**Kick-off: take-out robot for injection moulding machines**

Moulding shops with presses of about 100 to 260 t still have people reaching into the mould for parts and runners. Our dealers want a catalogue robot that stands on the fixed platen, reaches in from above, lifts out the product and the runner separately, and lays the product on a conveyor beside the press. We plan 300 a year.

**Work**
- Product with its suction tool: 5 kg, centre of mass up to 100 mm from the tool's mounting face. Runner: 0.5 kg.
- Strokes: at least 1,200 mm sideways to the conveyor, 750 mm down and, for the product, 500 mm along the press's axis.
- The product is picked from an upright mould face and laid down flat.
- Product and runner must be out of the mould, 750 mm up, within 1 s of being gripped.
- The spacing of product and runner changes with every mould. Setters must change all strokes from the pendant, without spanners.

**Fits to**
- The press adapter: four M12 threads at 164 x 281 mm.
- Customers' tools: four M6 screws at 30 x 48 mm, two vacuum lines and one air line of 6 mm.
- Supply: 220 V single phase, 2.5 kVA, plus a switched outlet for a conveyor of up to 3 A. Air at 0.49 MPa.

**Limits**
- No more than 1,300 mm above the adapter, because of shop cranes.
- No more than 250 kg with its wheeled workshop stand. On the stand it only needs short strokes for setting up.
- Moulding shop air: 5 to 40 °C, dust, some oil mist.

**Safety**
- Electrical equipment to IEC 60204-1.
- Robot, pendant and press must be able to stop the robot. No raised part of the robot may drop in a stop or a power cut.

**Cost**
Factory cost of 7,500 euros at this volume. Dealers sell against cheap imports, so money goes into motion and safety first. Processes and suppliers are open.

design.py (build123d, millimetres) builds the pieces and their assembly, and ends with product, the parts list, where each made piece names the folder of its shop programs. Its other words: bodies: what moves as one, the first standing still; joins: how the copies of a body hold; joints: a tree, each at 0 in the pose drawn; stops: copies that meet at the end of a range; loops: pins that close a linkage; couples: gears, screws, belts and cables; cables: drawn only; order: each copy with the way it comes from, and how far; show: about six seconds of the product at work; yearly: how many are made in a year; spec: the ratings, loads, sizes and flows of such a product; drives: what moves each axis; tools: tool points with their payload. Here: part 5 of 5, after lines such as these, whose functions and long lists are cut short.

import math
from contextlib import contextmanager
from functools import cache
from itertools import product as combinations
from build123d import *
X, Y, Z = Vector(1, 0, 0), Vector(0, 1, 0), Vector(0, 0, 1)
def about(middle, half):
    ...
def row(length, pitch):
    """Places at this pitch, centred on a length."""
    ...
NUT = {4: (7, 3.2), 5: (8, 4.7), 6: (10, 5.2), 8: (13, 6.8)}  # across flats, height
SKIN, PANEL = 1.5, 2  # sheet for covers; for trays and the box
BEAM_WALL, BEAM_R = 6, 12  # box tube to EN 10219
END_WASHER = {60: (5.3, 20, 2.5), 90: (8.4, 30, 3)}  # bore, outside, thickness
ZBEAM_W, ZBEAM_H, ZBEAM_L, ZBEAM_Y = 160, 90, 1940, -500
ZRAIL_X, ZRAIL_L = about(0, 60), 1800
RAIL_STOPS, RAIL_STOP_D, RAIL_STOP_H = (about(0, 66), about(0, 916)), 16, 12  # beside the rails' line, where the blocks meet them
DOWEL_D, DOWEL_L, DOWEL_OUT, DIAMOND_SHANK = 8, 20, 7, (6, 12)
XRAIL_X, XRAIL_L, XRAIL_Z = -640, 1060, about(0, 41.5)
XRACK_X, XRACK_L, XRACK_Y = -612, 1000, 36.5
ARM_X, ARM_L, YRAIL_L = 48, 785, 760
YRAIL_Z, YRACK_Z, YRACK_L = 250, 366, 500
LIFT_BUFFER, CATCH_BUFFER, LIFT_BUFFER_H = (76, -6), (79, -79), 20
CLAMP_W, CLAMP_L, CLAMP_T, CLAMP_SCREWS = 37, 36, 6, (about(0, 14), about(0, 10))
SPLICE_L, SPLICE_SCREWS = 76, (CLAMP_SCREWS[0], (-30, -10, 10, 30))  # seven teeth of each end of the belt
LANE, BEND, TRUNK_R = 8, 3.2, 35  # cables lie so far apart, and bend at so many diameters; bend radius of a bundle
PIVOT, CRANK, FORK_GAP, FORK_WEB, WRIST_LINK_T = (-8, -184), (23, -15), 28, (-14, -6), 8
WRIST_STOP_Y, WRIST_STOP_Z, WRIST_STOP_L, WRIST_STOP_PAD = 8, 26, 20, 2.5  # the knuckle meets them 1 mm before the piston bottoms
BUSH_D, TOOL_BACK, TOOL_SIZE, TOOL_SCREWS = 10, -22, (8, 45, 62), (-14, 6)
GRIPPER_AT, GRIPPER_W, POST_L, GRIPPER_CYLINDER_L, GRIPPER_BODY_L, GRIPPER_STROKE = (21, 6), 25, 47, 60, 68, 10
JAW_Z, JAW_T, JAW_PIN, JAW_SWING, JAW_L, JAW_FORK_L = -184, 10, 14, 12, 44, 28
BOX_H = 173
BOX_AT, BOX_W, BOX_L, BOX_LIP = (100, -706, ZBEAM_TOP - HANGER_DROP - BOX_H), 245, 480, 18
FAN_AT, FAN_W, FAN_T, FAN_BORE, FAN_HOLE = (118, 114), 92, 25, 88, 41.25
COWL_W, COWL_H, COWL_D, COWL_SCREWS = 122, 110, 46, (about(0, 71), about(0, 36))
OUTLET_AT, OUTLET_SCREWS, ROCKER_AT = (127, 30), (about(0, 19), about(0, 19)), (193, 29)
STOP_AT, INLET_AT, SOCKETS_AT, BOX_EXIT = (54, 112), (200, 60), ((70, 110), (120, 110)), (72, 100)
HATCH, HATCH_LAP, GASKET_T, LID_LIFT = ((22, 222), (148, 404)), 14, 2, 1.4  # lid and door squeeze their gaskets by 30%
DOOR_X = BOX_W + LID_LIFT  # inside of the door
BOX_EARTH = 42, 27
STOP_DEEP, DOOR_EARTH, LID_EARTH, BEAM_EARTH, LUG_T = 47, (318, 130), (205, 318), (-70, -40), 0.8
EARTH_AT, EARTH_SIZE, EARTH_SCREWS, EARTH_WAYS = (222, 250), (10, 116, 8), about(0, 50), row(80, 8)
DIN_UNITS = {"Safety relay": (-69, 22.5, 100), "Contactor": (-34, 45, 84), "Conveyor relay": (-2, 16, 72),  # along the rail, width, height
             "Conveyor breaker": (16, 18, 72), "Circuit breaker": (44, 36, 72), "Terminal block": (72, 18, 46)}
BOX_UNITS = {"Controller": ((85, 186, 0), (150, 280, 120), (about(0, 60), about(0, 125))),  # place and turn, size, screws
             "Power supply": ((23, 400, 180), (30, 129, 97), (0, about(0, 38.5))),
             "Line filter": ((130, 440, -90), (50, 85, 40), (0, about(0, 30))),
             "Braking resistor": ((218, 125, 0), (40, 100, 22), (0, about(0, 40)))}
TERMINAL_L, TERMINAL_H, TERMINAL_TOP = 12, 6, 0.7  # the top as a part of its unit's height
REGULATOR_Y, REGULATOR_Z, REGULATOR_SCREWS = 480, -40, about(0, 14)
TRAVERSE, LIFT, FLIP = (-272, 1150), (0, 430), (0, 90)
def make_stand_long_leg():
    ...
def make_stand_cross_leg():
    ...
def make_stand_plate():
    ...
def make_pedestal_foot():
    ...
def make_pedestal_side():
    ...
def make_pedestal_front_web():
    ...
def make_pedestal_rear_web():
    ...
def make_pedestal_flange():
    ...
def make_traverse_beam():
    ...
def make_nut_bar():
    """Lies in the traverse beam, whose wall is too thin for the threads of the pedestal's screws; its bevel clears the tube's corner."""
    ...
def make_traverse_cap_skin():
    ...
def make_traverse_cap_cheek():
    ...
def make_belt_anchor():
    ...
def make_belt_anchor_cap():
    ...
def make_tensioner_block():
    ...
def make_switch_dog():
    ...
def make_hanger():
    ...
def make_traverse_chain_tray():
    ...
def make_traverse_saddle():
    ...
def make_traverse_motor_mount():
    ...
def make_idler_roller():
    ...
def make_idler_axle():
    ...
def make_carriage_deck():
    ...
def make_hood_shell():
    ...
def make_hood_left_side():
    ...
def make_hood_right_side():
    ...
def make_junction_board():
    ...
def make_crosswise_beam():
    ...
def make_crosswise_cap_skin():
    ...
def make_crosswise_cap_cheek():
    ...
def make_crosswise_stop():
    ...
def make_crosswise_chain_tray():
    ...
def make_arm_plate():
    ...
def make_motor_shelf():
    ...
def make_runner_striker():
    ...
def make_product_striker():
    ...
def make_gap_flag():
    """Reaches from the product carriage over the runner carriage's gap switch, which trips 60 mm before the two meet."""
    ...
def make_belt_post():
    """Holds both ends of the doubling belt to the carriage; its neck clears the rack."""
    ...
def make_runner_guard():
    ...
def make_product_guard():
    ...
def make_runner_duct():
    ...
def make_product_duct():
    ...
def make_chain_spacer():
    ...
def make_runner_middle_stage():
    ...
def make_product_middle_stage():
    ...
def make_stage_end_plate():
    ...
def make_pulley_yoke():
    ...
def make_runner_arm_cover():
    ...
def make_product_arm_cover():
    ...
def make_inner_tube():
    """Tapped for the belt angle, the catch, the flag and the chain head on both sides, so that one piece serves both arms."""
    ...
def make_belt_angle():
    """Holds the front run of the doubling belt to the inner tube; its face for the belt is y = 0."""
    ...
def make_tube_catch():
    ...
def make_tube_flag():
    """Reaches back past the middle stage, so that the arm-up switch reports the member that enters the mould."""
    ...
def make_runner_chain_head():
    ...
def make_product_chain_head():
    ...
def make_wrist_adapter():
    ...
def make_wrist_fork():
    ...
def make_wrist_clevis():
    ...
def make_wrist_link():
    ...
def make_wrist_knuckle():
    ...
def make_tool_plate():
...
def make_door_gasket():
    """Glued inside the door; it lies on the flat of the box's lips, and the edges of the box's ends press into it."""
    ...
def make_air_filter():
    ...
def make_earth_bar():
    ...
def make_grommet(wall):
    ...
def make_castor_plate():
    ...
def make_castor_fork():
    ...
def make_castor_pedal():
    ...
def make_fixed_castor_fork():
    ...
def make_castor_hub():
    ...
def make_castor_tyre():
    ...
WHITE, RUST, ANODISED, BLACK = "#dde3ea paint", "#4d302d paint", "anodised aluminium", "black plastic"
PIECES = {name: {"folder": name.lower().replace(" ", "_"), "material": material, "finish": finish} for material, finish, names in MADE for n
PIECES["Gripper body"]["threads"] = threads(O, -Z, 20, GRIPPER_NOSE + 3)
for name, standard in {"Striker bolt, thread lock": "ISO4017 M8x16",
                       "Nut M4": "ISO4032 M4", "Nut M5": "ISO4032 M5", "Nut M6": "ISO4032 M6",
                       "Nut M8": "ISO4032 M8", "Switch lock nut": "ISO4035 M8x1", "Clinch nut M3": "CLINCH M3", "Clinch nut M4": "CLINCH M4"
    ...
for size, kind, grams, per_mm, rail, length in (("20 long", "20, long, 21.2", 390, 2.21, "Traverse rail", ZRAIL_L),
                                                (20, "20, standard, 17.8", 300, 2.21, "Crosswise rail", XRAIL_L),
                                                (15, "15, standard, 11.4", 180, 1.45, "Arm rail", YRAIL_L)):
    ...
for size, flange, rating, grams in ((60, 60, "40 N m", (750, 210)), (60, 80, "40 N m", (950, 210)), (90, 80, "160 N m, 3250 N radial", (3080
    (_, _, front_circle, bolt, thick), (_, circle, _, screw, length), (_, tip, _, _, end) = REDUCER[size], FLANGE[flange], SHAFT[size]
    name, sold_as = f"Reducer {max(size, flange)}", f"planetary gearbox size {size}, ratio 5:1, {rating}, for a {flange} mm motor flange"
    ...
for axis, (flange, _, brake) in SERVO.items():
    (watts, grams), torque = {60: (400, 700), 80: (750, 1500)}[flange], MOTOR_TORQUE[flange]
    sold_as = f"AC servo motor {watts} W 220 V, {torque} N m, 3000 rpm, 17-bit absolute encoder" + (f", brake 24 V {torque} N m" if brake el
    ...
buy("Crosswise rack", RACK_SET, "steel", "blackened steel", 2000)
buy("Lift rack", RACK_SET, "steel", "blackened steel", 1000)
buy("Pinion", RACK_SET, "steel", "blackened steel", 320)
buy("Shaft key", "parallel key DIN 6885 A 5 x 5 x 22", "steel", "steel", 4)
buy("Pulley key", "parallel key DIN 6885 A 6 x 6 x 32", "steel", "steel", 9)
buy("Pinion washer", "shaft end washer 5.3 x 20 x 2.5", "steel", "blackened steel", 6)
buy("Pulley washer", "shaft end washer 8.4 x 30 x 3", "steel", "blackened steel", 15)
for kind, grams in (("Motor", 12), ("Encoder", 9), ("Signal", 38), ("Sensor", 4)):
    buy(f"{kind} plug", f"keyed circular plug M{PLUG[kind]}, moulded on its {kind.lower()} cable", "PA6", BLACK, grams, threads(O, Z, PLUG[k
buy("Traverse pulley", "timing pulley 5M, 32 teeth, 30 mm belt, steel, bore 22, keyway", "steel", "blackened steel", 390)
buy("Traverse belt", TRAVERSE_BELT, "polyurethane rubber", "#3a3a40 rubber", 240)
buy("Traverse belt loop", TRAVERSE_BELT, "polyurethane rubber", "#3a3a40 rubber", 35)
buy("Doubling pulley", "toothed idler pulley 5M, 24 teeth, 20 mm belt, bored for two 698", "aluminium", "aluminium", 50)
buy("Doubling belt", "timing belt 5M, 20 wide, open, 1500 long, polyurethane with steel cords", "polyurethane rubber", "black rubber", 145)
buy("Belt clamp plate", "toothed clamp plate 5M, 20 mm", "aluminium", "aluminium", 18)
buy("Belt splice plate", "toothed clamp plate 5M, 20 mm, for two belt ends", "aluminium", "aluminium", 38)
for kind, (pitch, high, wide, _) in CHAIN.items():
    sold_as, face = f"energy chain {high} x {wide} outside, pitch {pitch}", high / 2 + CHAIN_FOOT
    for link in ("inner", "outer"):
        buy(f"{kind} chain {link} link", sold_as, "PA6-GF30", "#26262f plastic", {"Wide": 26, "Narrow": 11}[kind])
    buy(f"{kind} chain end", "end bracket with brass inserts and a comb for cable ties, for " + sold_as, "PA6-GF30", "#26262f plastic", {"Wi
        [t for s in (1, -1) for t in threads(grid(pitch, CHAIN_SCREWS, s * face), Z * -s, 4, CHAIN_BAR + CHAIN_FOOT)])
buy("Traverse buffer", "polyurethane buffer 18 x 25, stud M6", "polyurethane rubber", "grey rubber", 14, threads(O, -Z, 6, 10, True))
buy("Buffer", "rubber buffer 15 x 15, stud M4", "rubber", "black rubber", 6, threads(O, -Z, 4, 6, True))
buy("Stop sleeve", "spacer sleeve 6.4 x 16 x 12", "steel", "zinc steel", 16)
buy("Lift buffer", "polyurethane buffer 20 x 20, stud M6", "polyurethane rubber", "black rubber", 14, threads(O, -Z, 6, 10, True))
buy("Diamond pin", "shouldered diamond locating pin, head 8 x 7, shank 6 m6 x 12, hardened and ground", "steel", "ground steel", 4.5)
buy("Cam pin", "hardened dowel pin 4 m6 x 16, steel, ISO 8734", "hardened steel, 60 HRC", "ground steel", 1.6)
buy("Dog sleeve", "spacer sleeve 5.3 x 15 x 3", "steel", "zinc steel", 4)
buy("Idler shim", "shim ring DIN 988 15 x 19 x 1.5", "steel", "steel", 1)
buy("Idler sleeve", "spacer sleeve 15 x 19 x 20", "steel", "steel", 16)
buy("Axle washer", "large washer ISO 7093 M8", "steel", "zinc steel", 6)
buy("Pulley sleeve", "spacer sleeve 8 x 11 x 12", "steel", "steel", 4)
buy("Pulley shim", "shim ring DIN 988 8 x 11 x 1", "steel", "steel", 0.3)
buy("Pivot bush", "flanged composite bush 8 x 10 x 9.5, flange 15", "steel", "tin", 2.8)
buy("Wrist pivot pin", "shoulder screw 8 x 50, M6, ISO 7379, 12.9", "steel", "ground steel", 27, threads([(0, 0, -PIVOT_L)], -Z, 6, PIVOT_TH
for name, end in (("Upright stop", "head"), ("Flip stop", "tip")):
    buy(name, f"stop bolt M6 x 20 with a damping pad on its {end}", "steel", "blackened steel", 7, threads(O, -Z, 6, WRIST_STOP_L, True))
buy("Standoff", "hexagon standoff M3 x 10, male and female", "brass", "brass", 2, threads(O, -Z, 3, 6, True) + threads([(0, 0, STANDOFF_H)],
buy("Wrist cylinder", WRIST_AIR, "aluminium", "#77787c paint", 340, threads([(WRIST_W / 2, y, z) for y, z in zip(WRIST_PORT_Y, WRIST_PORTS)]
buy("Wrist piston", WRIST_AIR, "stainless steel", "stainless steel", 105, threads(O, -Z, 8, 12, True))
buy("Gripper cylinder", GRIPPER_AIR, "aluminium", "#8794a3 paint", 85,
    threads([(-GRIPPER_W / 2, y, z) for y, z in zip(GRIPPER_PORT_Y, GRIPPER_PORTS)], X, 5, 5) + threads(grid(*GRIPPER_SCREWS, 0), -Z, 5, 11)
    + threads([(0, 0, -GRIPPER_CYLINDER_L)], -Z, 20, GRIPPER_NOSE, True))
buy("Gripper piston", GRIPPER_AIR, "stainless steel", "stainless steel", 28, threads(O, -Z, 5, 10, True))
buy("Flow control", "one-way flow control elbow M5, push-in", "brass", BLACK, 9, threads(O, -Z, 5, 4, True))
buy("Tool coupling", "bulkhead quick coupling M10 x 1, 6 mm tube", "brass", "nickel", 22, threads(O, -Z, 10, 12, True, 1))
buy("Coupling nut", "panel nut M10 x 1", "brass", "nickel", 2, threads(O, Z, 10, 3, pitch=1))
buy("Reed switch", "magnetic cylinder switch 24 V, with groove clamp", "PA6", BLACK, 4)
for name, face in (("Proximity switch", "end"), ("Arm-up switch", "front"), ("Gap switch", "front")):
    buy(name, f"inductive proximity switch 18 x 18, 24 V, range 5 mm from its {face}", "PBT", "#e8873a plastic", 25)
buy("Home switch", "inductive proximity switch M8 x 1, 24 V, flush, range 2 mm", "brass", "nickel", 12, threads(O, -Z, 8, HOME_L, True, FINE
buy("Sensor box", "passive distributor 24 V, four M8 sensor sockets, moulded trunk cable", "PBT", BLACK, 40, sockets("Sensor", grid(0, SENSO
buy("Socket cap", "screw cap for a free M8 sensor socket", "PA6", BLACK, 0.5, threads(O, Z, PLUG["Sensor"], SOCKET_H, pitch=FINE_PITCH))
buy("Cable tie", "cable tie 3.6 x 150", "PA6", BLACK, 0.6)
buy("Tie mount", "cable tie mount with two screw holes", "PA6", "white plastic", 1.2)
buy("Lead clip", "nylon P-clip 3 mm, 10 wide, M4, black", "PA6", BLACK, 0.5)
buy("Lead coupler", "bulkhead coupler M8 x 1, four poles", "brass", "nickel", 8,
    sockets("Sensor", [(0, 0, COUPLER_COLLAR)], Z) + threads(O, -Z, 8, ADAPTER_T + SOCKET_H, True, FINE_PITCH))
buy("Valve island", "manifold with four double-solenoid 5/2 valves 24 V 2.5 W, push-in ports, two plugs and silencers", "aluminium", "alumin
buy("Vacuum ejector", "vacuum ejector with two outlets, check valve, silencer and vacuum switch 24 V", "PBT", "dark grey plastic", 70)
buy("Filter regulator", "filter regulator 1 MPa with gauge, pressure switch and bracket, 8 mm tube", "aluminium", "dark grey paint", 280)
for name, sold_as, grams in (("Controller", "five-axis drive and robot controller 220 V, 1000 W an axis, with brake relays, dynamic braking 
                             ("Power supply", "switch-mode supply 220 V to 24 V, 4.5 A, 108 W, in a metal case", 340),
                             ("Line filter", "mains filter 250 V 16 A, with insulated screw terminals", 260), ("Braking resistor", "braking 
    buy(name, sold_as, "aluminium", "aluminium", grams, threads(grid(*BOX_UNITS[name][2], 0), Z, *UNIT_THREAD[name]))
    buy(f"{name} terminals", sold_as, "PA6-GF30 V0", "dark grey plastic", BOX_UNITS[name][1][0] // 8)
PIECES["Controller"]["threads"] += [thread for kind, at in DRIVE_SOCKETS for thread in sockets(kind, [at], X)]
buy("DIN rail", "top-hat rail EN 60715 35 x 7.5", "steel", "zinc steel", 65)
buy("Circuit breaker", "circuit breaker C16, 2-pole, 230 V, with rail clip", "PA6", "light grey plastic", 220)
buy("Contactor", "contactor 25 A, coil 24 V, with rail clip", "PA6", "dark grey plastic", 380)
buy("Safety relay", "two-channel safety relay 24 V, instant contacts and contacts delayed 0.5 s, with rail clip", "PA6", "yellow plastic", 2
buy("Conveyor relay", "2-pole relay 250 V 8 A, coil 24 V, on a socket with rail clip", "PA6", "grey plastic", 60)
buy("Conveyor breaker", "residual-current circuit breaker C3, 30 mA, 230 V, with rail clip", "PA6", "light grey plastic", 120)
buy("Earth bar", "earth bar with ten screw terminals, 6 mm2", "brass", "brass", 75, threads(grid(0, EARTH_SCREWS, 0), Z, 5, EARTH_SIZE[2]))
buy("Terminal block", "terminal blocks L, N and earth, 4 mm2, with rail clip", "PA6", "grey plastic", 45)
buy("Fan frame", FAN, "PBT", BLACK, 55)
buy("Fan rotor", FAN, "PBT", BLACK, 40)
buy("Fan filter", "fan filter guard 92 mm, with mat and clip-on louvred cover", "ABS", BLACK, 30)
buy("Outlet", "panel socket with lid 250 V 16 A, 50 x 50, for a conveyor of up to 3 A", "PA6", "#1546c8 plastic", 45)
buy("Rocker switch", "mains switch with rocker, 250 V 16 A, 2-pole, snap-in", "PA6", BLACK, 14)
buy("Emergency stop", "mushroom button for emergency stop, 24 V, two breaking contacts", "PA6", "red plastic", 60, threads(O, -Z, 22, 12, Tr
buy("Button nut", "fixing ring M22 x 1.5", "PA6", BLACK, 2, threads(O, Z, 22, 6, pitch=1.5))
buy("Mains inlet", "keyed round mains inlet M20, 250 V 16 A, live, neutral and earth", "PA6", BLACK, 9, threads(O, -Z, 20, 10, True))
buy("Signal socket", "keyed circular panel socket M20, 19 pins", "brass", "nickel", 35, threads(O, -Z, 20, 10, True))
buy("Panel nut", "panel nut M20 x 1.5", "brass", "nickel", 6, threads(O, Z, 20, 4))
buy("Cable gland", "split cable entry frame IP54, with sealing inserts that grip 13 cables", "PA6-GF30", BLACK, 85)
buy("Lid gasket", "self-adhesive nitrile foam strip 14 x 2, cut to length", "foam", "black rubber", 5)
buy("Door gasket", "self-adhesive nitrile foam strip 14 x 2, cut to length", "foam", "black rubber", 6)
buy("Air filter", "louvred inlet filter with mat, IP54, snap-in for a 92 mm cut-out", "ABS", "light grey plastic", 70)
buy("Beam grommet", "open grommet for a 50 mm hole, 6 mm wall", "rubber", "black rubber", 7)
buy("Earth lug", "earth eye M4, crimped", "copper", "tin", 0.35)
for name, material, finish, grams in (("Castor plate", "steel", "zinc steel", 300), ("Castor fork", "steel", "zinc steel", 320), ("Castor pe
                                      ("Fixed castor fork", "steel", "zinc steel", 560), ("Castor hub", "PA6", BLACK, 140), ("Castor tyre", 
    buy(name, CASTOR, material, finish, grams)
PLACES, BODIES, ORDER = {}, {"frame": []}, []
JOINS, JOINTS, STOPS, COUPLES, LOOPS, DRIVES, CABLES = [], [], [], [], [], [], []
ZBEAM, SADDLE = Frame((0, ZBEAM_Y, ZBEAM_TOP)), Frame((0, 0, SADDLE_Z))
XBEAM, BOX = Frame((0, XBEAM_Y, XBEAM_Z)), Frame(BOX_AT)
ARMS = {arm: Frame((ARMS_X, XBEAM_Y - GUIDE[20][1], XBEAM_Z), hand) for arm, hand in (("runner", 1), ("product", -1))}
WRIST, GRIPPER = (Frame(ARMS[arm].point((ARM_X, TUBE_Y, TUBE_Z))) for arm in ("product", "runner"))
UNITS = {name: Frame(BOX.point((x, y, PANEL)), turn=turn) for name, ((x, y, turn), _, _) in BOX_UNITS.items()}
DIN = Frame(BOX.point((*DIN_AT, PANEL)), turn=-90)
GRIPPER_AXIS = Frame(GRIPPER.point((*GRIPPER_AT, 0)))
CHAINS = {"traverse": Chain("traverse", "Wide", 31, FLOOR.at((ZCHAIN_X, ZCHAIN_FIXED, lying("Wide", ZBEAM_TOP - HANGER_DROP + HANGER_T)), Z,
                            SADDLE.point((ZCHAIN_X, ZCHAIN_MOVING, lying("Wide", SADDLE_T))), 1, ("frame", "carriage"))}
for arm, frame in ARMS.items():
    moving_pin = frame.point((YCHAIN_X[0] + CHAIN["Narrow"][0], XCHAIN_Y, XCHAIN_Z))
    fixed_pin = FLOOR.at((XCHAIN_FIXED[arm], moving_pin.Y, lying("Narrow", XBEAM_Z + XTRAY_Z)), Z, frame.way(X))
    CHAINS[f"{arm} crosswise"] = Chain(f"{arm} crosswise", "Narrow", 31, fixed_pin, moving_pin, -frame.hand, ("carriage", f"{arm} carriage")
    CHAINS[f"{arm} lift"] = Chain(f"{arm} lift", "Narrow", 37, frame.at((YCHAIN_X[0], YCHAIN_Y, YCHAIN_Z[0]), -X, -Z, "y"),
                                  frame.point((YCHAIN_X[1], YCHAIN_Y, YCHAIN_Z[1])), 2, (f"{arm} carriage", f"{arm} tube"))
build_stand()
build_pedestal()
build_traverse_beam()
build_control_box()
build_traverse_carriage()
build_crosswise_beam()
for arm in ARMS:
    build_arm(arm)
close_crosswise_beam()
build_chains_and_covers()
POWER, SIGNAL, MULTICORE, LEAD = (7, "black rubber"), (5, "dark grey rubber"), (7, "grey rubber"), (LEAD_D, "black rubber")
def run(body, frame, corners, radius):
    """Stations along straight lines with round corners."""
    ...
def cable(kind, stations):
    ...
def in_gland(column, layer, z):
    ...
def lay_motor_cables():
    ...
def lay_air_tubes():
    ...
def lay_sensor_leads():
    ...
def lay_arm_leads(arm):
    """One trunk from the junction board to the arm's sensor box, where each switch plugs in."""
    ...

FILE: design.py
def wire_control_box():
    def unit(name, x=0):
        _, long, high = BOX_UNITS[name][1]
        return UNITS[name].point((x, (long - TERMINAL_L) / 2, TERMINAL_TOP * high)), Z

    def on_rail(name, x, y=0):
        along, _, high = DIN_UNITS[name]
        return DIN.point((x, along + y, high - 18 * bool(x))), Z

    at = lambda point, out: (BOX.point(point), out)
    rear, rocker = (lambda x, z: at((x, BOX_L - 10, z), -Y)), (lambda z: at((ROCKER_AT[0], 24, ROCKER_AT[1] + z), Y))
    outlet, stop = (lambda z: at((OUTLET_AT[0], 28, OUTLET_AT[1] + z), Y)), (lambda z: at((DOOR_X + SKIN - STOP_DEEP, STOP_AT[0], STOP_AT[1] + z), -X))
    pendant, press = [[rear(x + u, z + 5) for u in about(0, 5)] for x, z in SOCKETS_AT]  # the two stop channels, out and back
    fan = at((FAN_AT[0], SKIN - COWL_D + FAN_T, FAN_AT[1] - FAN_BORE / 2 - 0.5), Y)
    bar = [at((EARTH_AT[0], EARTH_AT[1] + y, PANEL + EARTH_SIZE[2]), Z) for y in EARTH_WAYS]
    earthed = [at((LUG_T, BOX_EARTH[0] - 5.5, BOX_EARTH[1]), X), outlet(10), unit("Controller", 52), unit("Power supply"), unit("Line filter"),
               on_rail("Terminal block", -30), rear(INLET_AT[0], INLET_AT[1] + 6), at((DOOR_X - LUG_T, DOOR_EARTH[0], DOOR_EARTH[1] - 5.5), -X)]
    mains, low, earth = (3, "brown plastic", "blue plastic"), (2, "red plastic", BLACK), (3, "#9ab52c plastic")
    wires = [(mains, rear(*INLET_AT), on_rail("Terminal block", 0)), (mains, on_rail("Terminal block", 30), on_rail("Circuit breaker", 30)),
             (mains, on_rail("Circuit breaker", -30), rocker(8)), (mains, rocker(-8), unit("Line filter", 18)),
             (mains, unit("Line filter", 8), on_rail("Contactor", -30)), (mains, unit("Line filter", -8), unit("Power supply", 8)),
             (mains, on_rail("Contactor", 30, -10), unit("Controller", 65)), (mains, on_rail("Contactor", 30, 10), on_rail("Conveyor breaker", 30)),
             (mains, on_rail("Conveyor breaker", -30, 3), on_rail("Conveyor relay", -30)), (mains, on_rail("Conveyor relay", 30), outlet(0)),
             (mains, unit("Braking resistor", -12), unit("Controller", -62)), (low, unit("Power supply", -8), unit("Controller", 42)),
             (low, unit("Controller", 32), fan), (low, unit("Controller", 22), on_rail("Conveyor relay", 0)),
             (low, unit("Controller", 12), on_rail("Safety relay", -30, -5)), (low, unit("Controller", 2), on_rail("Safety relay", 0)),
             (low, stop(5), on_rail("Safety relay", 30, 5)), (low, press[1], on_rail("Safety relay", 30, -5)),
             (low, on_rail("Safety relay", -30, 5), on_rail("Contactor", 0)),
             *[(SIGNAL, rear(*socket), unit("Controller", x)) for socket, x in zip(SOCKETS_AT, (-40, -20))],
             *[(earth, way, end) for way, end in zip(bar[1:], earthed)],
             (low, stop(-5), pendant[0]), (low, pendant[1], press[0])]
    for k, ((d, *colours), *ends) in enumerate(wires):
        for colour, apart in zip(colours, row(5 * len(colours), 5)):
            legs = []
            for point, out in ends:
                end = point + (Y if out.X else X) * apart
                corner = end + out * (BEND * d + 3 + max(BOX_AT[1] - point.Y, 0))
                legs.append([end, corner, Vector(corner.X, corner.Y, BOX_AT[2] + BOX_H - 28 + 3 * (k % 6))])
            cable((d, colour), run("frame", BOX, legs[0] + legs[1][::-1], BEND * d))
    lid, end = (LID_EARTH[0] + 5.5, LID_EARTH[1]), bar[-1][0]
    cable(earth, run("frame", BOX, [(*lid, BOX_H + LID_LIFT - LUG_T), (*lid, 90), end + Z * 30, end], BEND * earth[0]))
    beam = ZBEAM.point((ZBEAM_W / 2 + LUG_T, BEAM_EARTH[0] - 5.5, BEAM_EARTH[1]))
    pressure = ZBEAM.point((ZBEAM_W / 2 + 14, REGULATOR_Y - 20, REGULATOR_Z - 31))
    for kind, start, column, (end, _) in ((earth, [beam], -1.2, bar[0]), (LEAD, [pressure, pressure - Y * 500], -1.8, unit("Controller", -51))):
        over, under = in_gland(column, -1, start[0].Z - BOX_AT[2]), in_gland(column, -1, BOX_H - 16)
        cable(kind, run("frame", BOX, [*start, over, under, Vector(end.X, end.Y, under.Z), end], BEND * kind[0]))


lay_motor_cables()
lay_air_tubes()
lay_sensor_leads()
for arm in ARMS:
    lay_arm_leads(arm)
wire_control_box()


def work_cycle():
    moves = [({"product crosswise": 300, "runner crosswise": 80, "gripper": GRIPPER_STROKE}, 0.8),
             ({"product lift": 115, "runner lift": 115}, 0.6),
             ({"product crosswise": 360, "runner crosswise": 40}, 0.3),
             ({"gripper": 0}, 0.2),
             ({"product lift": 0, "runner lift": 0}, 0.6),
             ({"traverse": 700, "product crosswise": 120, "runner crosswise": 0}, 1.2),
             ({"wrist": FLIP[1], "gripper": GRIPPER_STROKE}, 0.5),
             ({"product lift": 100}, 0.5),
             ({"product lift": 0, "wrist": 0, "gripper": 0}, 0.5),
             ({"traverse": 0, "product crosswise": 0}, 1.2)]
    now, show = {drive["joint"]: 0 for drive in DRIVES}, []
    for goal, seconds in moves:
        count = max(math.ceil(abs((goal[name] - now[name]) * chain.rate) / (2 * chain.pitch)) if name in goal else 1 for name, chain in CHAINS.items())
        for k in range(1, count + 1):
            move = {name: now[name] + (value - now[name]) * k / count for name, value in goal.items()}
            for name in [name for name in goal if name in CHAINS]:
                move |= CHAINS[name].pose(move[name])
            show.append({"move": move, "seconds": seconds / count, "steady": True})
        now |= goal
    return show


def copies(name, piece):
    return [piece.moved(place) for place in PLACES[name]]


if __name__ == "__main__":
    assembly = Compound(children=[
        *copies("Stand long leg", make_stand_long_leg()),  # Stand long leg
        *copies("Stand cross leg", make_stand_cross_leg()),  # Stand cross leg
        *copies("Stand plate", make_stand_plate()),  # Stand plate
        *copies("Castor plate", make_castor_plate()),  # Castor plate
        *copies("Castor fork", make_castor_fork()),  # Castor fork
        *copies("Castor hub", make_castor_hub()),  # Castor hub
        *copies("Castor tyre", make_castor_tyre()),  # Castor tyre
        *copies("Nut M8", make_nut(8, *NUT[8])),  # Nut M8
        *copies("Cap screw M8x16, thread lock", make_cap_screw(8, 16)),  # Cap screw M8x16, thread lock
        *copies("Castor pedal", make_castor_pedal()),  # Castor pedal
        *copies("Fixed castor fork", make_fixed_castor_fork()),  # Fixed castor fork
        *copies("Pedestal foot", make_pedestal_foot()),  # Pedestal foot
        *copies("Pedestal front web", make_pedestal_front_web()),  # Pedestal front web
        *copies("Pedestal rear web", make_pedestal_rear_web()),  # Pedestal rear web
        *copies("Pedestal side", make_pedestal_side()),  # Pedestal side
        *copies("Pedestal flange", make_pedestal_flange()),  # Pedestal flange
        *copies("Cap screw M12x30, thread lock", make_cap_screw(12, 30)),  # Cap screw M12x30, thread lock
        *copies("Traverse beam", make_traverse_beam()),  # Traverse beam
        *copies("Nut bar", make_nut_bar()),  # Nut bar
        *copies("Cap screw M10x30, thread lock", make_cap_screw(10, 30)),  # Cap screw M10x30, thread lock
        *copies("Traverse rail", make_rail(20, ZRAIL_L)),  # Traverse rail
        *copies("Cap screw M5x16, thread lock", make_cap_screw(5, 16)),  # Cap screw M5x16, thread lock
        *copies("Guide block 20 long", make_guide_block("20 long")),  # Guide block 20 long
        *copies("Stop sleeve", make_ring(6.4, RAIL_STOP_D, RAIL_STOP_H)),  # Stop sleeve
        *copies("Cap screw M6x18, thread lock", make_cap_screw(6, 18)),  # Cap screw M6x18, thread lock
        *copies("Switch dog", make_switch_dog()),  # Switch dog
        *copies("Cap screw M3x10, thread lock", make_cap_screw(3, 10)),  # Cap screw M3x10, thread lock
        *copies("Tensioner block", make_tensioner_block()),  # Tensioner block
        *copies("Cap screw M6x25, thread lock", make_cap_screw(6, 25)),  # Cap screw M6x25, thread lock
        *copies("Belt anchor", make_belt_anchor()),  # Belt anchor
        *copies("Nut M6", make_nut(6, *NUT[6])),  # Nut M6
        *copies("Hexagon screw M6x65", make_hexagon_screw(6, 65)),  # Hexagon screw M6x65
        *copies("Traverse belt", make_traverse_belt()),  # Traverse belt
        *copies("Belt anchor cap", make_belt_anchor_cap()),  # Belt anchor cap
        *copies("Cap screw M5x20, thread lock", make_cap_screw(5, 20)),  # Cap screw M5x20, thread lock
        *copies("Traverse buffer", make_buffer(18, 25, 6, 10)),  # Traverse buffer
        *copies("Traverse cap skin", make_traverse_cap_skin()),  # Traverse cap skin
        *copies("Traverse cap cheek", make_traverse_cap_cheek()),  # Traverse cap cheek
        *copies("Button screw M4x8, thread lock", make_button_screw(4, 8)),  # Button screw M4x8, thread lock
        *copies("Hanger", make_hanger()),  # Hanger
        *copies("Cap screw M6x12, thread lock", make_cap_screw(6, 12)),  # Cap screw M6x12, thread lock
        *copies("Traverse chain tray", make_traverse_chain_tray()),  # Traverse chain tray
        *copies("Nut M5", make_nut(5, *NUT[5])),  # Nut M5
        *copies("Filter regulator", make_filter_regulator()),  # Filter regulator
        *copies("Button screw M5x8, thread lock", make_button_screw(5, 8)),  # Button screw M5x8, thread lock
        *copies("Earth lug", make_ring(4.3, 9, 0.8)),  # Earth lug
        *copies("Button screw M4x6, thread lock", make_button_screw(4, 6)),  # Button screw M4x6, thread lock
        *copies("Control box tub", make_control_box_tub()),  # Control box tub
        *copies("Clinch nut M4", make_clinch_nut(4)),  # Clinch nut M4
        *copies("Clinch nut M3", make_clinch_nut(3)),  # Clinch nut M3
        *copies("Control box roof", make_control_box_roof()),  # Control box roof
        *copies("Clinch nut M5", make_clinch_nut(5)),  # Clinch nut M5
        *copies("Nut M4", make_nut(4, *NUT[4])),  # Nut M4
        *copies("Controller", make_box_unit("Controller")),  # Controller
        *copies("Controller terminals", make_terminals("Controller")),  # Controller terminals
        *copies("Power supply", make_box_unit("Power supply")),  # Power supply
        *copies("Power supply terminals", make_terminals("Power supply")),  # Power supply terminals
        *copies("Cap screw M3x6, thread lock", make_cap_screw(3, 6)),  # Cap screw M3x6, thread lock
        *copies("Line filter", make_box_unit("Line filter")),  # Line filter
        *copies("Line filter terminals", make_terminals("Line filter")),  # Line filter terminals
        *copies("Braking resistor", make_box_unit("Braking resistor")),  # Braking resistor
        *copies("Braking resistor terminals", make_terminals("Braking resistor")),  # Braking resistor terminals
        *copies("Earth bar", make_earth_bar()),  # Earth bar
        *copies("Button screw M5x12, thread lock", make_button_screw(5, 12)),  # Button screw M5x12, thread lock
        *copies("Motor plug", make_plug("Motor")),  # Motor plug
        *copies("Encoder plug", make_plug("Encoder")),  # Encoder plug
        *copies("Signal plug", make_plug("Signal")),  # Signal plug
        *copies("Signal socket", make_panel_socket()),  # Signal socket
        *copies("Panel nut", make_nut(20, 24, 4)),  # Panel nut
        *copies("Mains inlet", make_panel_socket()),  # Mains inlet
        *copies("DIN rail", make_din_rail()),  # DIN rail
        *copies("Safety relay", make_din_unit("Safety relay")),  # Safety relay
        *copies("Contactor", make_din_unit("Contactor")),  # Contactor
        *copies("Conveyor relay", make_din_unit("Conveyor relay")),  # Conveyor relay
        *copies("Conveyor breaker", make_din_unit("Conveyor breaker")),  # Conveyor breaker
        *copies("Circuit breaker", make_din_unit("Circuit breaker")),  # Circuit breaker
        *copies("Terminal block", make_din_unit("Terminal block")),  # Terminal block
        *copies("Outlet", make_outlet()),  # Outlet
        *copies("Rocker switch", make_rocker_switch()),  # Rocker switch
        *copies("Cable gland", make_cable_gland()),  # Cable gland
        *copies("Cap screw M4x22, thread lock", make_cap_screw(4, 22)),  # Cap screw M4x22, thread lock
        *copies("Lid gasket", make_lid_gasket()),  # Lid gasket
        *copies("Control box lid", make_control_box_lid()),  # Control box lid
        *copies("Fan cowl", make_fan_cowl()),  # Fan cowl
        *copies("Fan frame", make_fan_frame()),  # Fan frame
        *copies("Fan rotor", make_fan_rotor()),  # Fan rotor
        *copies("Fan filter", make_fan_filter()),  # Fan filter
        *copies("Button screw M4x12, thread lock", make_button_screw(4, 12)),  # Button screw M4x12, thread lock
        *copies("Cap screw M5x12, thread lock", make_cap_screw(5, 12)),  # Cap screw M5x12, thread lock
        *copies("Control box door", make_control_box_door()),  # Control box door
        *copies("Door gasket", make_door_gasket()),  # Door gasket
        *copies("Air filter", make_air_filter()),  # Air filter
        *copies("Emergency stop", make_emergency_stop()),  # Emergency stop
        *copies("Button nut", make_nut(22, 27, 6)),  # Button nut
        *copies("Traverse saddle", make_traverse_saddle()),  # Traverse saddle
        *copies("Traverse motor mount", make_traverse_motor_mount()),  # Traverse motor mount
        *copies("Reducer 90 housing", make_reducer_housing(90, 80)),  # Reducer 90 housing
        *copies("Reducer 90 output", make_reducer_output(90)),  # Reducer 90 output
        *copies("Reducer 90 input", make_reducer_input(80)),  # Reducer 90 input
        *copies("Pulley key", make_shaft_key(90)),  # Pulley key
        *copies("Traverse motor stator", make_motor_stator("Traverse")),  # Traverse motor stator
        *copies("Traverse motor rotor", make_motor_rotor("Traverse")),  # Traverse motor rotor
        *copies("Traverse motor encoder", make_motor_encoder("Traverse")),  # Traverse motor encoder
        *copies("Cap screw M4x14, thread lock", make_cap_screw(4, 14)),  # Cap screw M4x14, thread lock
        *copies("Traverse pulley", make_traverse_pulley()),  # Traverse pulley
        *copies("Pulley washer", make_ring(*END_WASHER[90])),  # Pulley washer
        *copies("Button screw M8x16, thread lock", make_button_screw(8, 16)),  # Button screw M8x16, thread lock
        *copies("Idler roller", make_idler_roller()),  # Idler roller
        *copies("Idler sleeve", make_ring(15.1, 19, 20)),  # Idler sleeve
        *copies("Idler bearing outer", make_bearing_outer("6902")),  # Idler bearing outer
        *copies("Idler bearing inner", make_bearing_inner("6902")),  # Idler bearing inner
        *copies("Idler axle", make_idler_axle()),  # Idler axle
        *copies("Idler shim", make_ring(15.1, 19, 1.5)),  # Idler shim
        *copies("Axle washer", make_ring(8.4, 24, 2)),  # Axle washer
        *copies("Beam dowel", make_pin(DOWEL_D, DOWEL_L)),  # Beam dowel
        *copies("Diamond pin", make_diamond_pin()),  # Diamond pin
        *copies("Traverse belt loop", make_traverse_belt_loop()),  # Traverse belt loop
        *copies("Carriage deck", make_carriage_deck()),  # Carriage deck
        *copies("Valve island", make_valve_island()),  # Valve island
        *copies("Cap screw M4x16, thread lock", make_cap_screw(4, 16)),  # Cap screw M4x16, thread lock
        *copies("Vacuum ejector", make_vacuum_ejector()),  # Vacuum ejector
        *copies("Cap screw M4x10, thread lock", make_cap_screw(4, 10)),  # Cap screw M4x10, thread lock
        *copies("Standoff", make_standoff()),  # Standoff
        *copies("Junction board", make_junction_board()),  # Junction board
        *copies("Cap screw M3x8, thread lock", make_cap_screw(3, 8)),  # Cap screw M3x8, thread lock
        *copies("Proximity switch", make_proximity_switch()),  # Proximity switch
        *copies("Cap screw M3x20, thread lock", make_cap_screw(3, 20)),  # Cap screw M3x20, thread lock
        *copies("Crosswise beam", make_crosswise_beam()),  # Crosswise beam
        *copies("Crosswise rail", make_rail(20, XRAIL_L)),  # Crosswise rail
        *copies("Dog sleeve", make_ring(5.3, 15, 3)),  # Dog sleeve
        *copies("Beam grommet", make_grommet(BEAM_WALL)),  # Beam grommet
        *copies("Crosswise chain tray", make_crosswise_chain_tray()),  # Crosswise chain tray
        *copies("Washer M8", make_ring(8.4, 16, 1.6)),  # Washer M8
        *copies("Cap screw M8x20, thread lock", make_cap_screw(8, 20)),  # Cap screw M8x20, thread lock
        *copies("Arm plate", make_arm_plate()),  # Arm plate
        *copies("Guide block 20", make_guide_block(20)),  # Guide block 20
        *copies("Runner striker", make_runner_striker()),  # Runner striker
        *copies("Belt post", make_belt_post()),  # Belt post
        *copies("Cap screw M5x30, thread lock", make_cap_screw(5, 30)),  # Cap screw M5x30, thread lock
        *copies("Home switch", make_home_switch()),  # Home switch
        *copies("Switch lock nut", make_nut(8, 13, 4)),  # Switch lock nut
        *copies("Buffer", make_buffer(15, 15, 4, 6)),  # Buffer
        *copies("Gap switch", make_proximity_switch()),  # Gap switch
        *copies("Sensor box", make_sensor_box()),  # Sensor box
        *copies("Sensor plug", make_plug("Sensor")),  # Sensor plug
        *copies("Arm-up switch", make_proximity_switch()),  # Arm-up switch

        *copies("Lead clip", make_lead_clip()),  # Lead clip
        *copies("Motor shelf", make_motor_shelf()),  # Motor shelf
        *copies("Reducer 60 housing", make_reducer_housing(60, 60)),  # Reducer 60 housing
        *copies("Reducer 60 output", make_reducer_output(60)),  # Reducer 60 output
        *copies("Reducer 60 input", make_reducer_input(60)),  # Reducer 60 input
        *copies("Shaft key", make_shaft_key(60)),  # Shaft key
        *copies("Runner lift motor stator", make_motor_stator("Runner lift")),  # Runner lift motor stator
        *copies("Runner lift motor rotor", make_motor_rotor("Runner lift")),  # Runner lift motor rotor
        *copies("Runner lift motor brake", make_motor_brake("Runner lift")),  # Runner lift motor brake
        *copies("Runner lift motor encoder", make_motor_encoder("Runner lift")),  # Runner lift motor encoder
        *copies("Pinion", make_pinion()),  # Pinion
        *copies("Pinion washer", make_ring(*END_WASHER[60])),  # Pinion washer
        *copies("Runner middle stage", make_runner_middle_stage()),  # Runner middle stage
        *copies("Inner tube", make_inner_tube()),  # Inner tube
        *copies("Arm rail", make_rail(15, YRAIL_L)),  # Arm rail
        *copies("Guide block 15", make_guide_block(15)),  # Guide block 15
        *copies("Belt angle", make_belt_angle()),  # Belt angle
        *copies("Cap screw M5x14, thread lock", make_cap_screw(5, 14)),  # Cap screw M5x14, thread lock
        *copies("Tube catch", make_tube_catch()),  # Tube catch
        *copies("Tube flag", make_tube_flag()),  # Tube flag
        *copies("Cap screw M4x20, thread lock", make_cap_screw(4, 20)),  # Cap screw M4x20, thread lock
        *copies("Lift rack", make_rack(YRACK_L)),  # Lift rack
        *copies("Stage end plate", make_stage_end_plate()),  # Stage end plate
        *copies("Lift buffer", make_buffer(20, LIFT_BUFFER_H, 6, 10)),  # Lift buffer
        *copies("Pulley yoke", make_pulley_yoke()),  # Pulley yoke
        *copies("Doubling pulley", make_doubling_pulley()),  # Doubling pulley
        *copies("Pulley sleeve", make_ring(8.1, 11, 12)),  # Pulley sleeve
        *copies("Pulley bearing outer", make_bearing_outer("698")),  # Pulley bearing outer
        *copies("Pulley bearing inner", make_bearing_inner("698")),  # Pulley bearing inner
        *copies("Pulley shim", make_ring(8.1, 11, 1)),  # Pulley shim
        *copies("Pulley pin", make_pin(8, 35)),  # Pulley pin
        *copies("Hexagon screw M5x40", make_hexagon_screw(5, 40)),  # Hexagon screw M5x40
        *copies("Doubling belt", make_doubling_belt()),  # Doubling belt
        *copies("Belt clamp plate", make_clamp_plate(CLAMP_L, CLAMP_SCREWS)),  # Belt clamp plate
        *copies("Gripper cylinder", make_gripper_cylinder()),  # Gripper cylinder
        *copies("Gripper piston", make_gripper_piston()),  # Gripper piston
        *copies("Gripper post", make_gripper_post()),  # Gripper post
        *copies("Tie mount", make_tie_mount()),  # Tie mount
        *copies("Gripper adapter", make_gripper_adapter()),  # Gripper adapter
        *copies("Lead coupler", make_lead_coupler()),  # Lead coupler
        *copies("Cap screw M5x60, thread lock", make_cap_screw(5, 60)),  # Cap screw M5x60, thread lock
        *copies("Gripper clevis", make_gripper_clevis()),  # Gripper clevis
        *copies("Gripper body", make_gripper_body()),  # Gripper body
        *copies("Gripper jaw", make_gripper_jaw()),  # Gripper jaw
        *copies("Gripper pivot pin", make_pin(5, 24)),  # Gripper pivot pin
        *copies("Cam pin", make_pin(4, 16)),  # Cam pin
        *copies("Flow control", make_flow_control()),  # Flow control
        *copies("Reed switch", make_reed_switch()),  # Reed switch
        *copies("Button screw M5x16, thread lock", make_button_screw(5, 16)),  # Button screw M5x16, thread lock
        *copies("Belt splice plate", make_clamp_plate(SPLICE_L, SPLICE_SCREWS)),  # Belt splice plate
        *copies("Crosswise motor stator", make_motor_stator("Crosswise")),  # Crosswise motor stator
        *copies("Crosswise motor rotor", make_motor_rotor("Crosswise")),  # Crosswise motor rotor
        *copies("Crosswise motor encoder", make_motor_encoder("Crosswise")),  # Crosswise motor encoder
        *copies("Product striker", make_product_striker()),  # Product striker
        *copies("Gap flag", make_gap_flag()),  # Gap flag
        *copies("Socket cap", make_socket_cap()),  # Socket cap
        *copies("Reducer 80 housing", make_reducer_housing(60, 80)),  # Reducer 80 housing
        *copies("Reducer 80 output", make_reducer_output(60)),  # Reducer 80 output
        *copies("Reducer 80 input", make_reducer_input(80)),  # Reducer 80 input
        *copies("Product lift motor stator", make_motor_stator("Product lift")),  # Product lift motor stator
        *copies("Product lift motor rotor", make_motor_rotor("Product lift")),  # Product lift motor rotor
        *copies("Product lift motor brake", make_motor_brake("Product lift")),  # Product lift motor brake
        *copies("Product lift motor encoder", make_motor_encoder("Product lift")),  # Product lift motor encoder
        *copies("Product middle stage", make_product_middle_stage()),  # Product middle stage
        *copies("Wrist cylinder", make_wrist_cylinder()),  # Wrist cylinder
        *copies("Wrist piston", make_wrist_piston()),  # Wrist piston
        *copies("Wrist clevis", make_wrist_clevis()),  # Wrist clevis
        *copies("Wrist link", make_wrist_link()),  # Wrist link
        *copies("Clevis pin", make_pin(6, 16)),  # Clevis pin
        *copies("Wrist fork", make_wrist_fork()),  # Wrist fork
        *copies("Upright stop", make_upright_stop()),  # Upright stop
        *copies("Flip stop", make_hexagon_screw(6, WRIST_STOP_L)),  # Flip stop
        *copies("Wrist adapter", make_wrist_adapter()),  # Wrist adapter
        *copies("Cap screw M5x90, thread lock", make_cap_screw(5, 90)),  # Cap screw M5x90, thread lock
        *copies("Wrist knuckle", make_wrist_knuckle()),  # Wrist knuckle
        *copies("Pivot bush", make_pivot_bush()),  # Pivot bush
        *copies("Tool plate", make_tool_plate()),  # Tool plate
        *copies("Wrist pivot pin", make_wrist_pivot_pin()),  # Wrist pivot pin
        *copies("Washer M6", make_ring(6.4, 12, 1.6)),  # Washer M6
        *copies("Crank pin", make_pin(6, 24)),  # Crank pin
        *copies("Coupling bracket", make_coupling_bracket()),  # Coupling bracket
        *copies("Tool coupling", make_tool_coupling()),  # Tool coupling
        *copies("Coupling nut", make_nut(10, 13, 3)),  # Coupling nut
        *copies("Crosswise rack", make_rack(XRACK_L)),  # Crosswise rack
        *copies("Crosswise stop", make_crosswise_stop()),  # Crosswise stop
        *copies("Crosswise cap skin", make_crosswise_cap_skin()),  # Crosswise cap skin
        *copies("Crosswise cap cheek", make_crosswise_cap_cheek()),  # Crosswise cap cheek
        *copies("Wide chain end", make_chain_end("Wide")),  # Wide chain end
        *copies("Runner arm cover", make_runner_arm_cover()),  # Runner arm cover
        *copies("Runner guard", make_runner_guard()),  # Runner guard
        *copies("Runner duct", make_runner_duct()),  # Runner duct
        *copies("Chain spacer", make_chain_spacer()),  # Chain spacer
        *copies("Narrow chain end", make_chain_end("Narrow")),  # Narrow chain end
        *copies("Runner chain head", make_runner_chain_head()),  # Runner chain head
        *copies("Cable tie", make_cable_tie()),  # Cable tie
        *copies("Product arm cover", make_product_arm_cover()),  # Product arm cover
        *copies("Product guard", make_product_guard()),  # Product guard
        *copies("Product duct", make_product_duct()),  # Product duct
        *copies("Product chain head", make_product_chain_head()),  # Product chain head
        *copies("Wide chain inner link", make_chain_link("Wide", inner=True)),  # Wide chain inner link
        *copies("Wide chain outer link", make_chain_link("Wide", inner=False)),  # Wide chain outer link
        *copies("Narrow chain inner link", make_chain_link("Narrow", inner=True)),  # Narrow chain inner link
        *copies("Narrow chain outer link", make_chain_link("Narrow", inner=False)),  # Narrow chain outer link
        *copies("Hood shell", make_hood_shell()),  # Hood shell
        *copies("Hood left side", make_hood_left_side()),  # Hood left side
        *copies("Hood right side", make_hood_right_side()),  # Hood right side
        *copies("Striker bolt, thread lock", make_hexagon_screw(8, 16)),  # Striker bolt, thread lock
    ])

product = {
    "name": "Five-axis servo take-out robot for injection moulding",
    "yearly": 300,
    "pieces": PIECES,
    "bodies": BODIES,
    "joins": JOINS,
    "joints": JOINTS,
    "stops": STOPS,
    "couples": COUPLES,
    "loops": LOOPS,
    "drives": DRIVES,
    "tools": [{"on": "Tool plate-1", "at": list(WRIST.point((PIVOT[0] + TOOL_BACK - TOOL_SIZE[0], 0, PIVOT[1]))), "payload_kg": 5},
              {"on": "Gripper jaw-1", "at": list(GRIPPER_AXIS.point((0, 0, JAW_Z - JAW_L + 6))), "payload_kg": 0.5}],
    # Mains, 220 V single phase, 11.4 A and 3 A for the conveyor: inlet, terminals, C16 breaker, rocker switch, line filter.
    # Earth, on masked spots: from the inlet to the earth bar, and from a terminal each to box, door, lid, traverse beam, rail, filter, supply,
    # outlet and controller; to the motors in their cables.
    # Drive bus, 310 V DC: from the filter through the contactor into the controller, with the braking resistor.
    # Conveyor: from the contactor through its own C3, 30 mA breaker and a relay that the controller switches, to the outlet.
    # Control, 24 V, 4.5 A from the power supply, 2.6 A used: controller 0.8, two brakes 0.7, valves 0.4, contactor and relays 0.4, fan and sensors 0.3.
    # Motors: drives 1 to 5 of the controller, each by a 4 x 0.5 mm2 cable (4.5 A rated, 13.5 A peak) with M15 plugs and a shielded encoder cable with M12.
    # Brakes: the controller's two brake relays, by a pair in each lift motor's cable. They hold; the drives do the stopping.
    # Home, arm-up, gap and reed switches: each arm's sensor box, and its trunk to the junction board.
    # Eight valve coils, traverse and vacuum switches: the junction board, and from there one multicore of 21 cores with a 26-pole M27 plug to the controller.
    # Stop, category 1: the button's two channels, in series with pendant and press, trip the safety relay. Its instant contacts make the drives
    # brake, the lifts at no more than 7.6 m/s2 at the tool (0.42 s at most) and the others at peak thrust (under 0.2 s). The controller drops the
    # lift brakes in once the lifts stand; the relay's delayed contacts open the contactor. Without power the drives short their motors.
    # Air, 0.49 MPa: regulator, whose pressure switch goes straight to the controller; valve 1 tool air, 2 wrist, 3 gripper, 4 ejector.
    # Each valve has two coils and keeps its state without power.
    "cables": CABLES,
    "order": ORDER,
    # The stand is for the workshop: the full lift, and the far traverse with the arms out, need the foot bolted to a press.
    "show": work_cycle(),
    "spec": {"grams": 205000, "volts": 220, "watts": 2500},
}
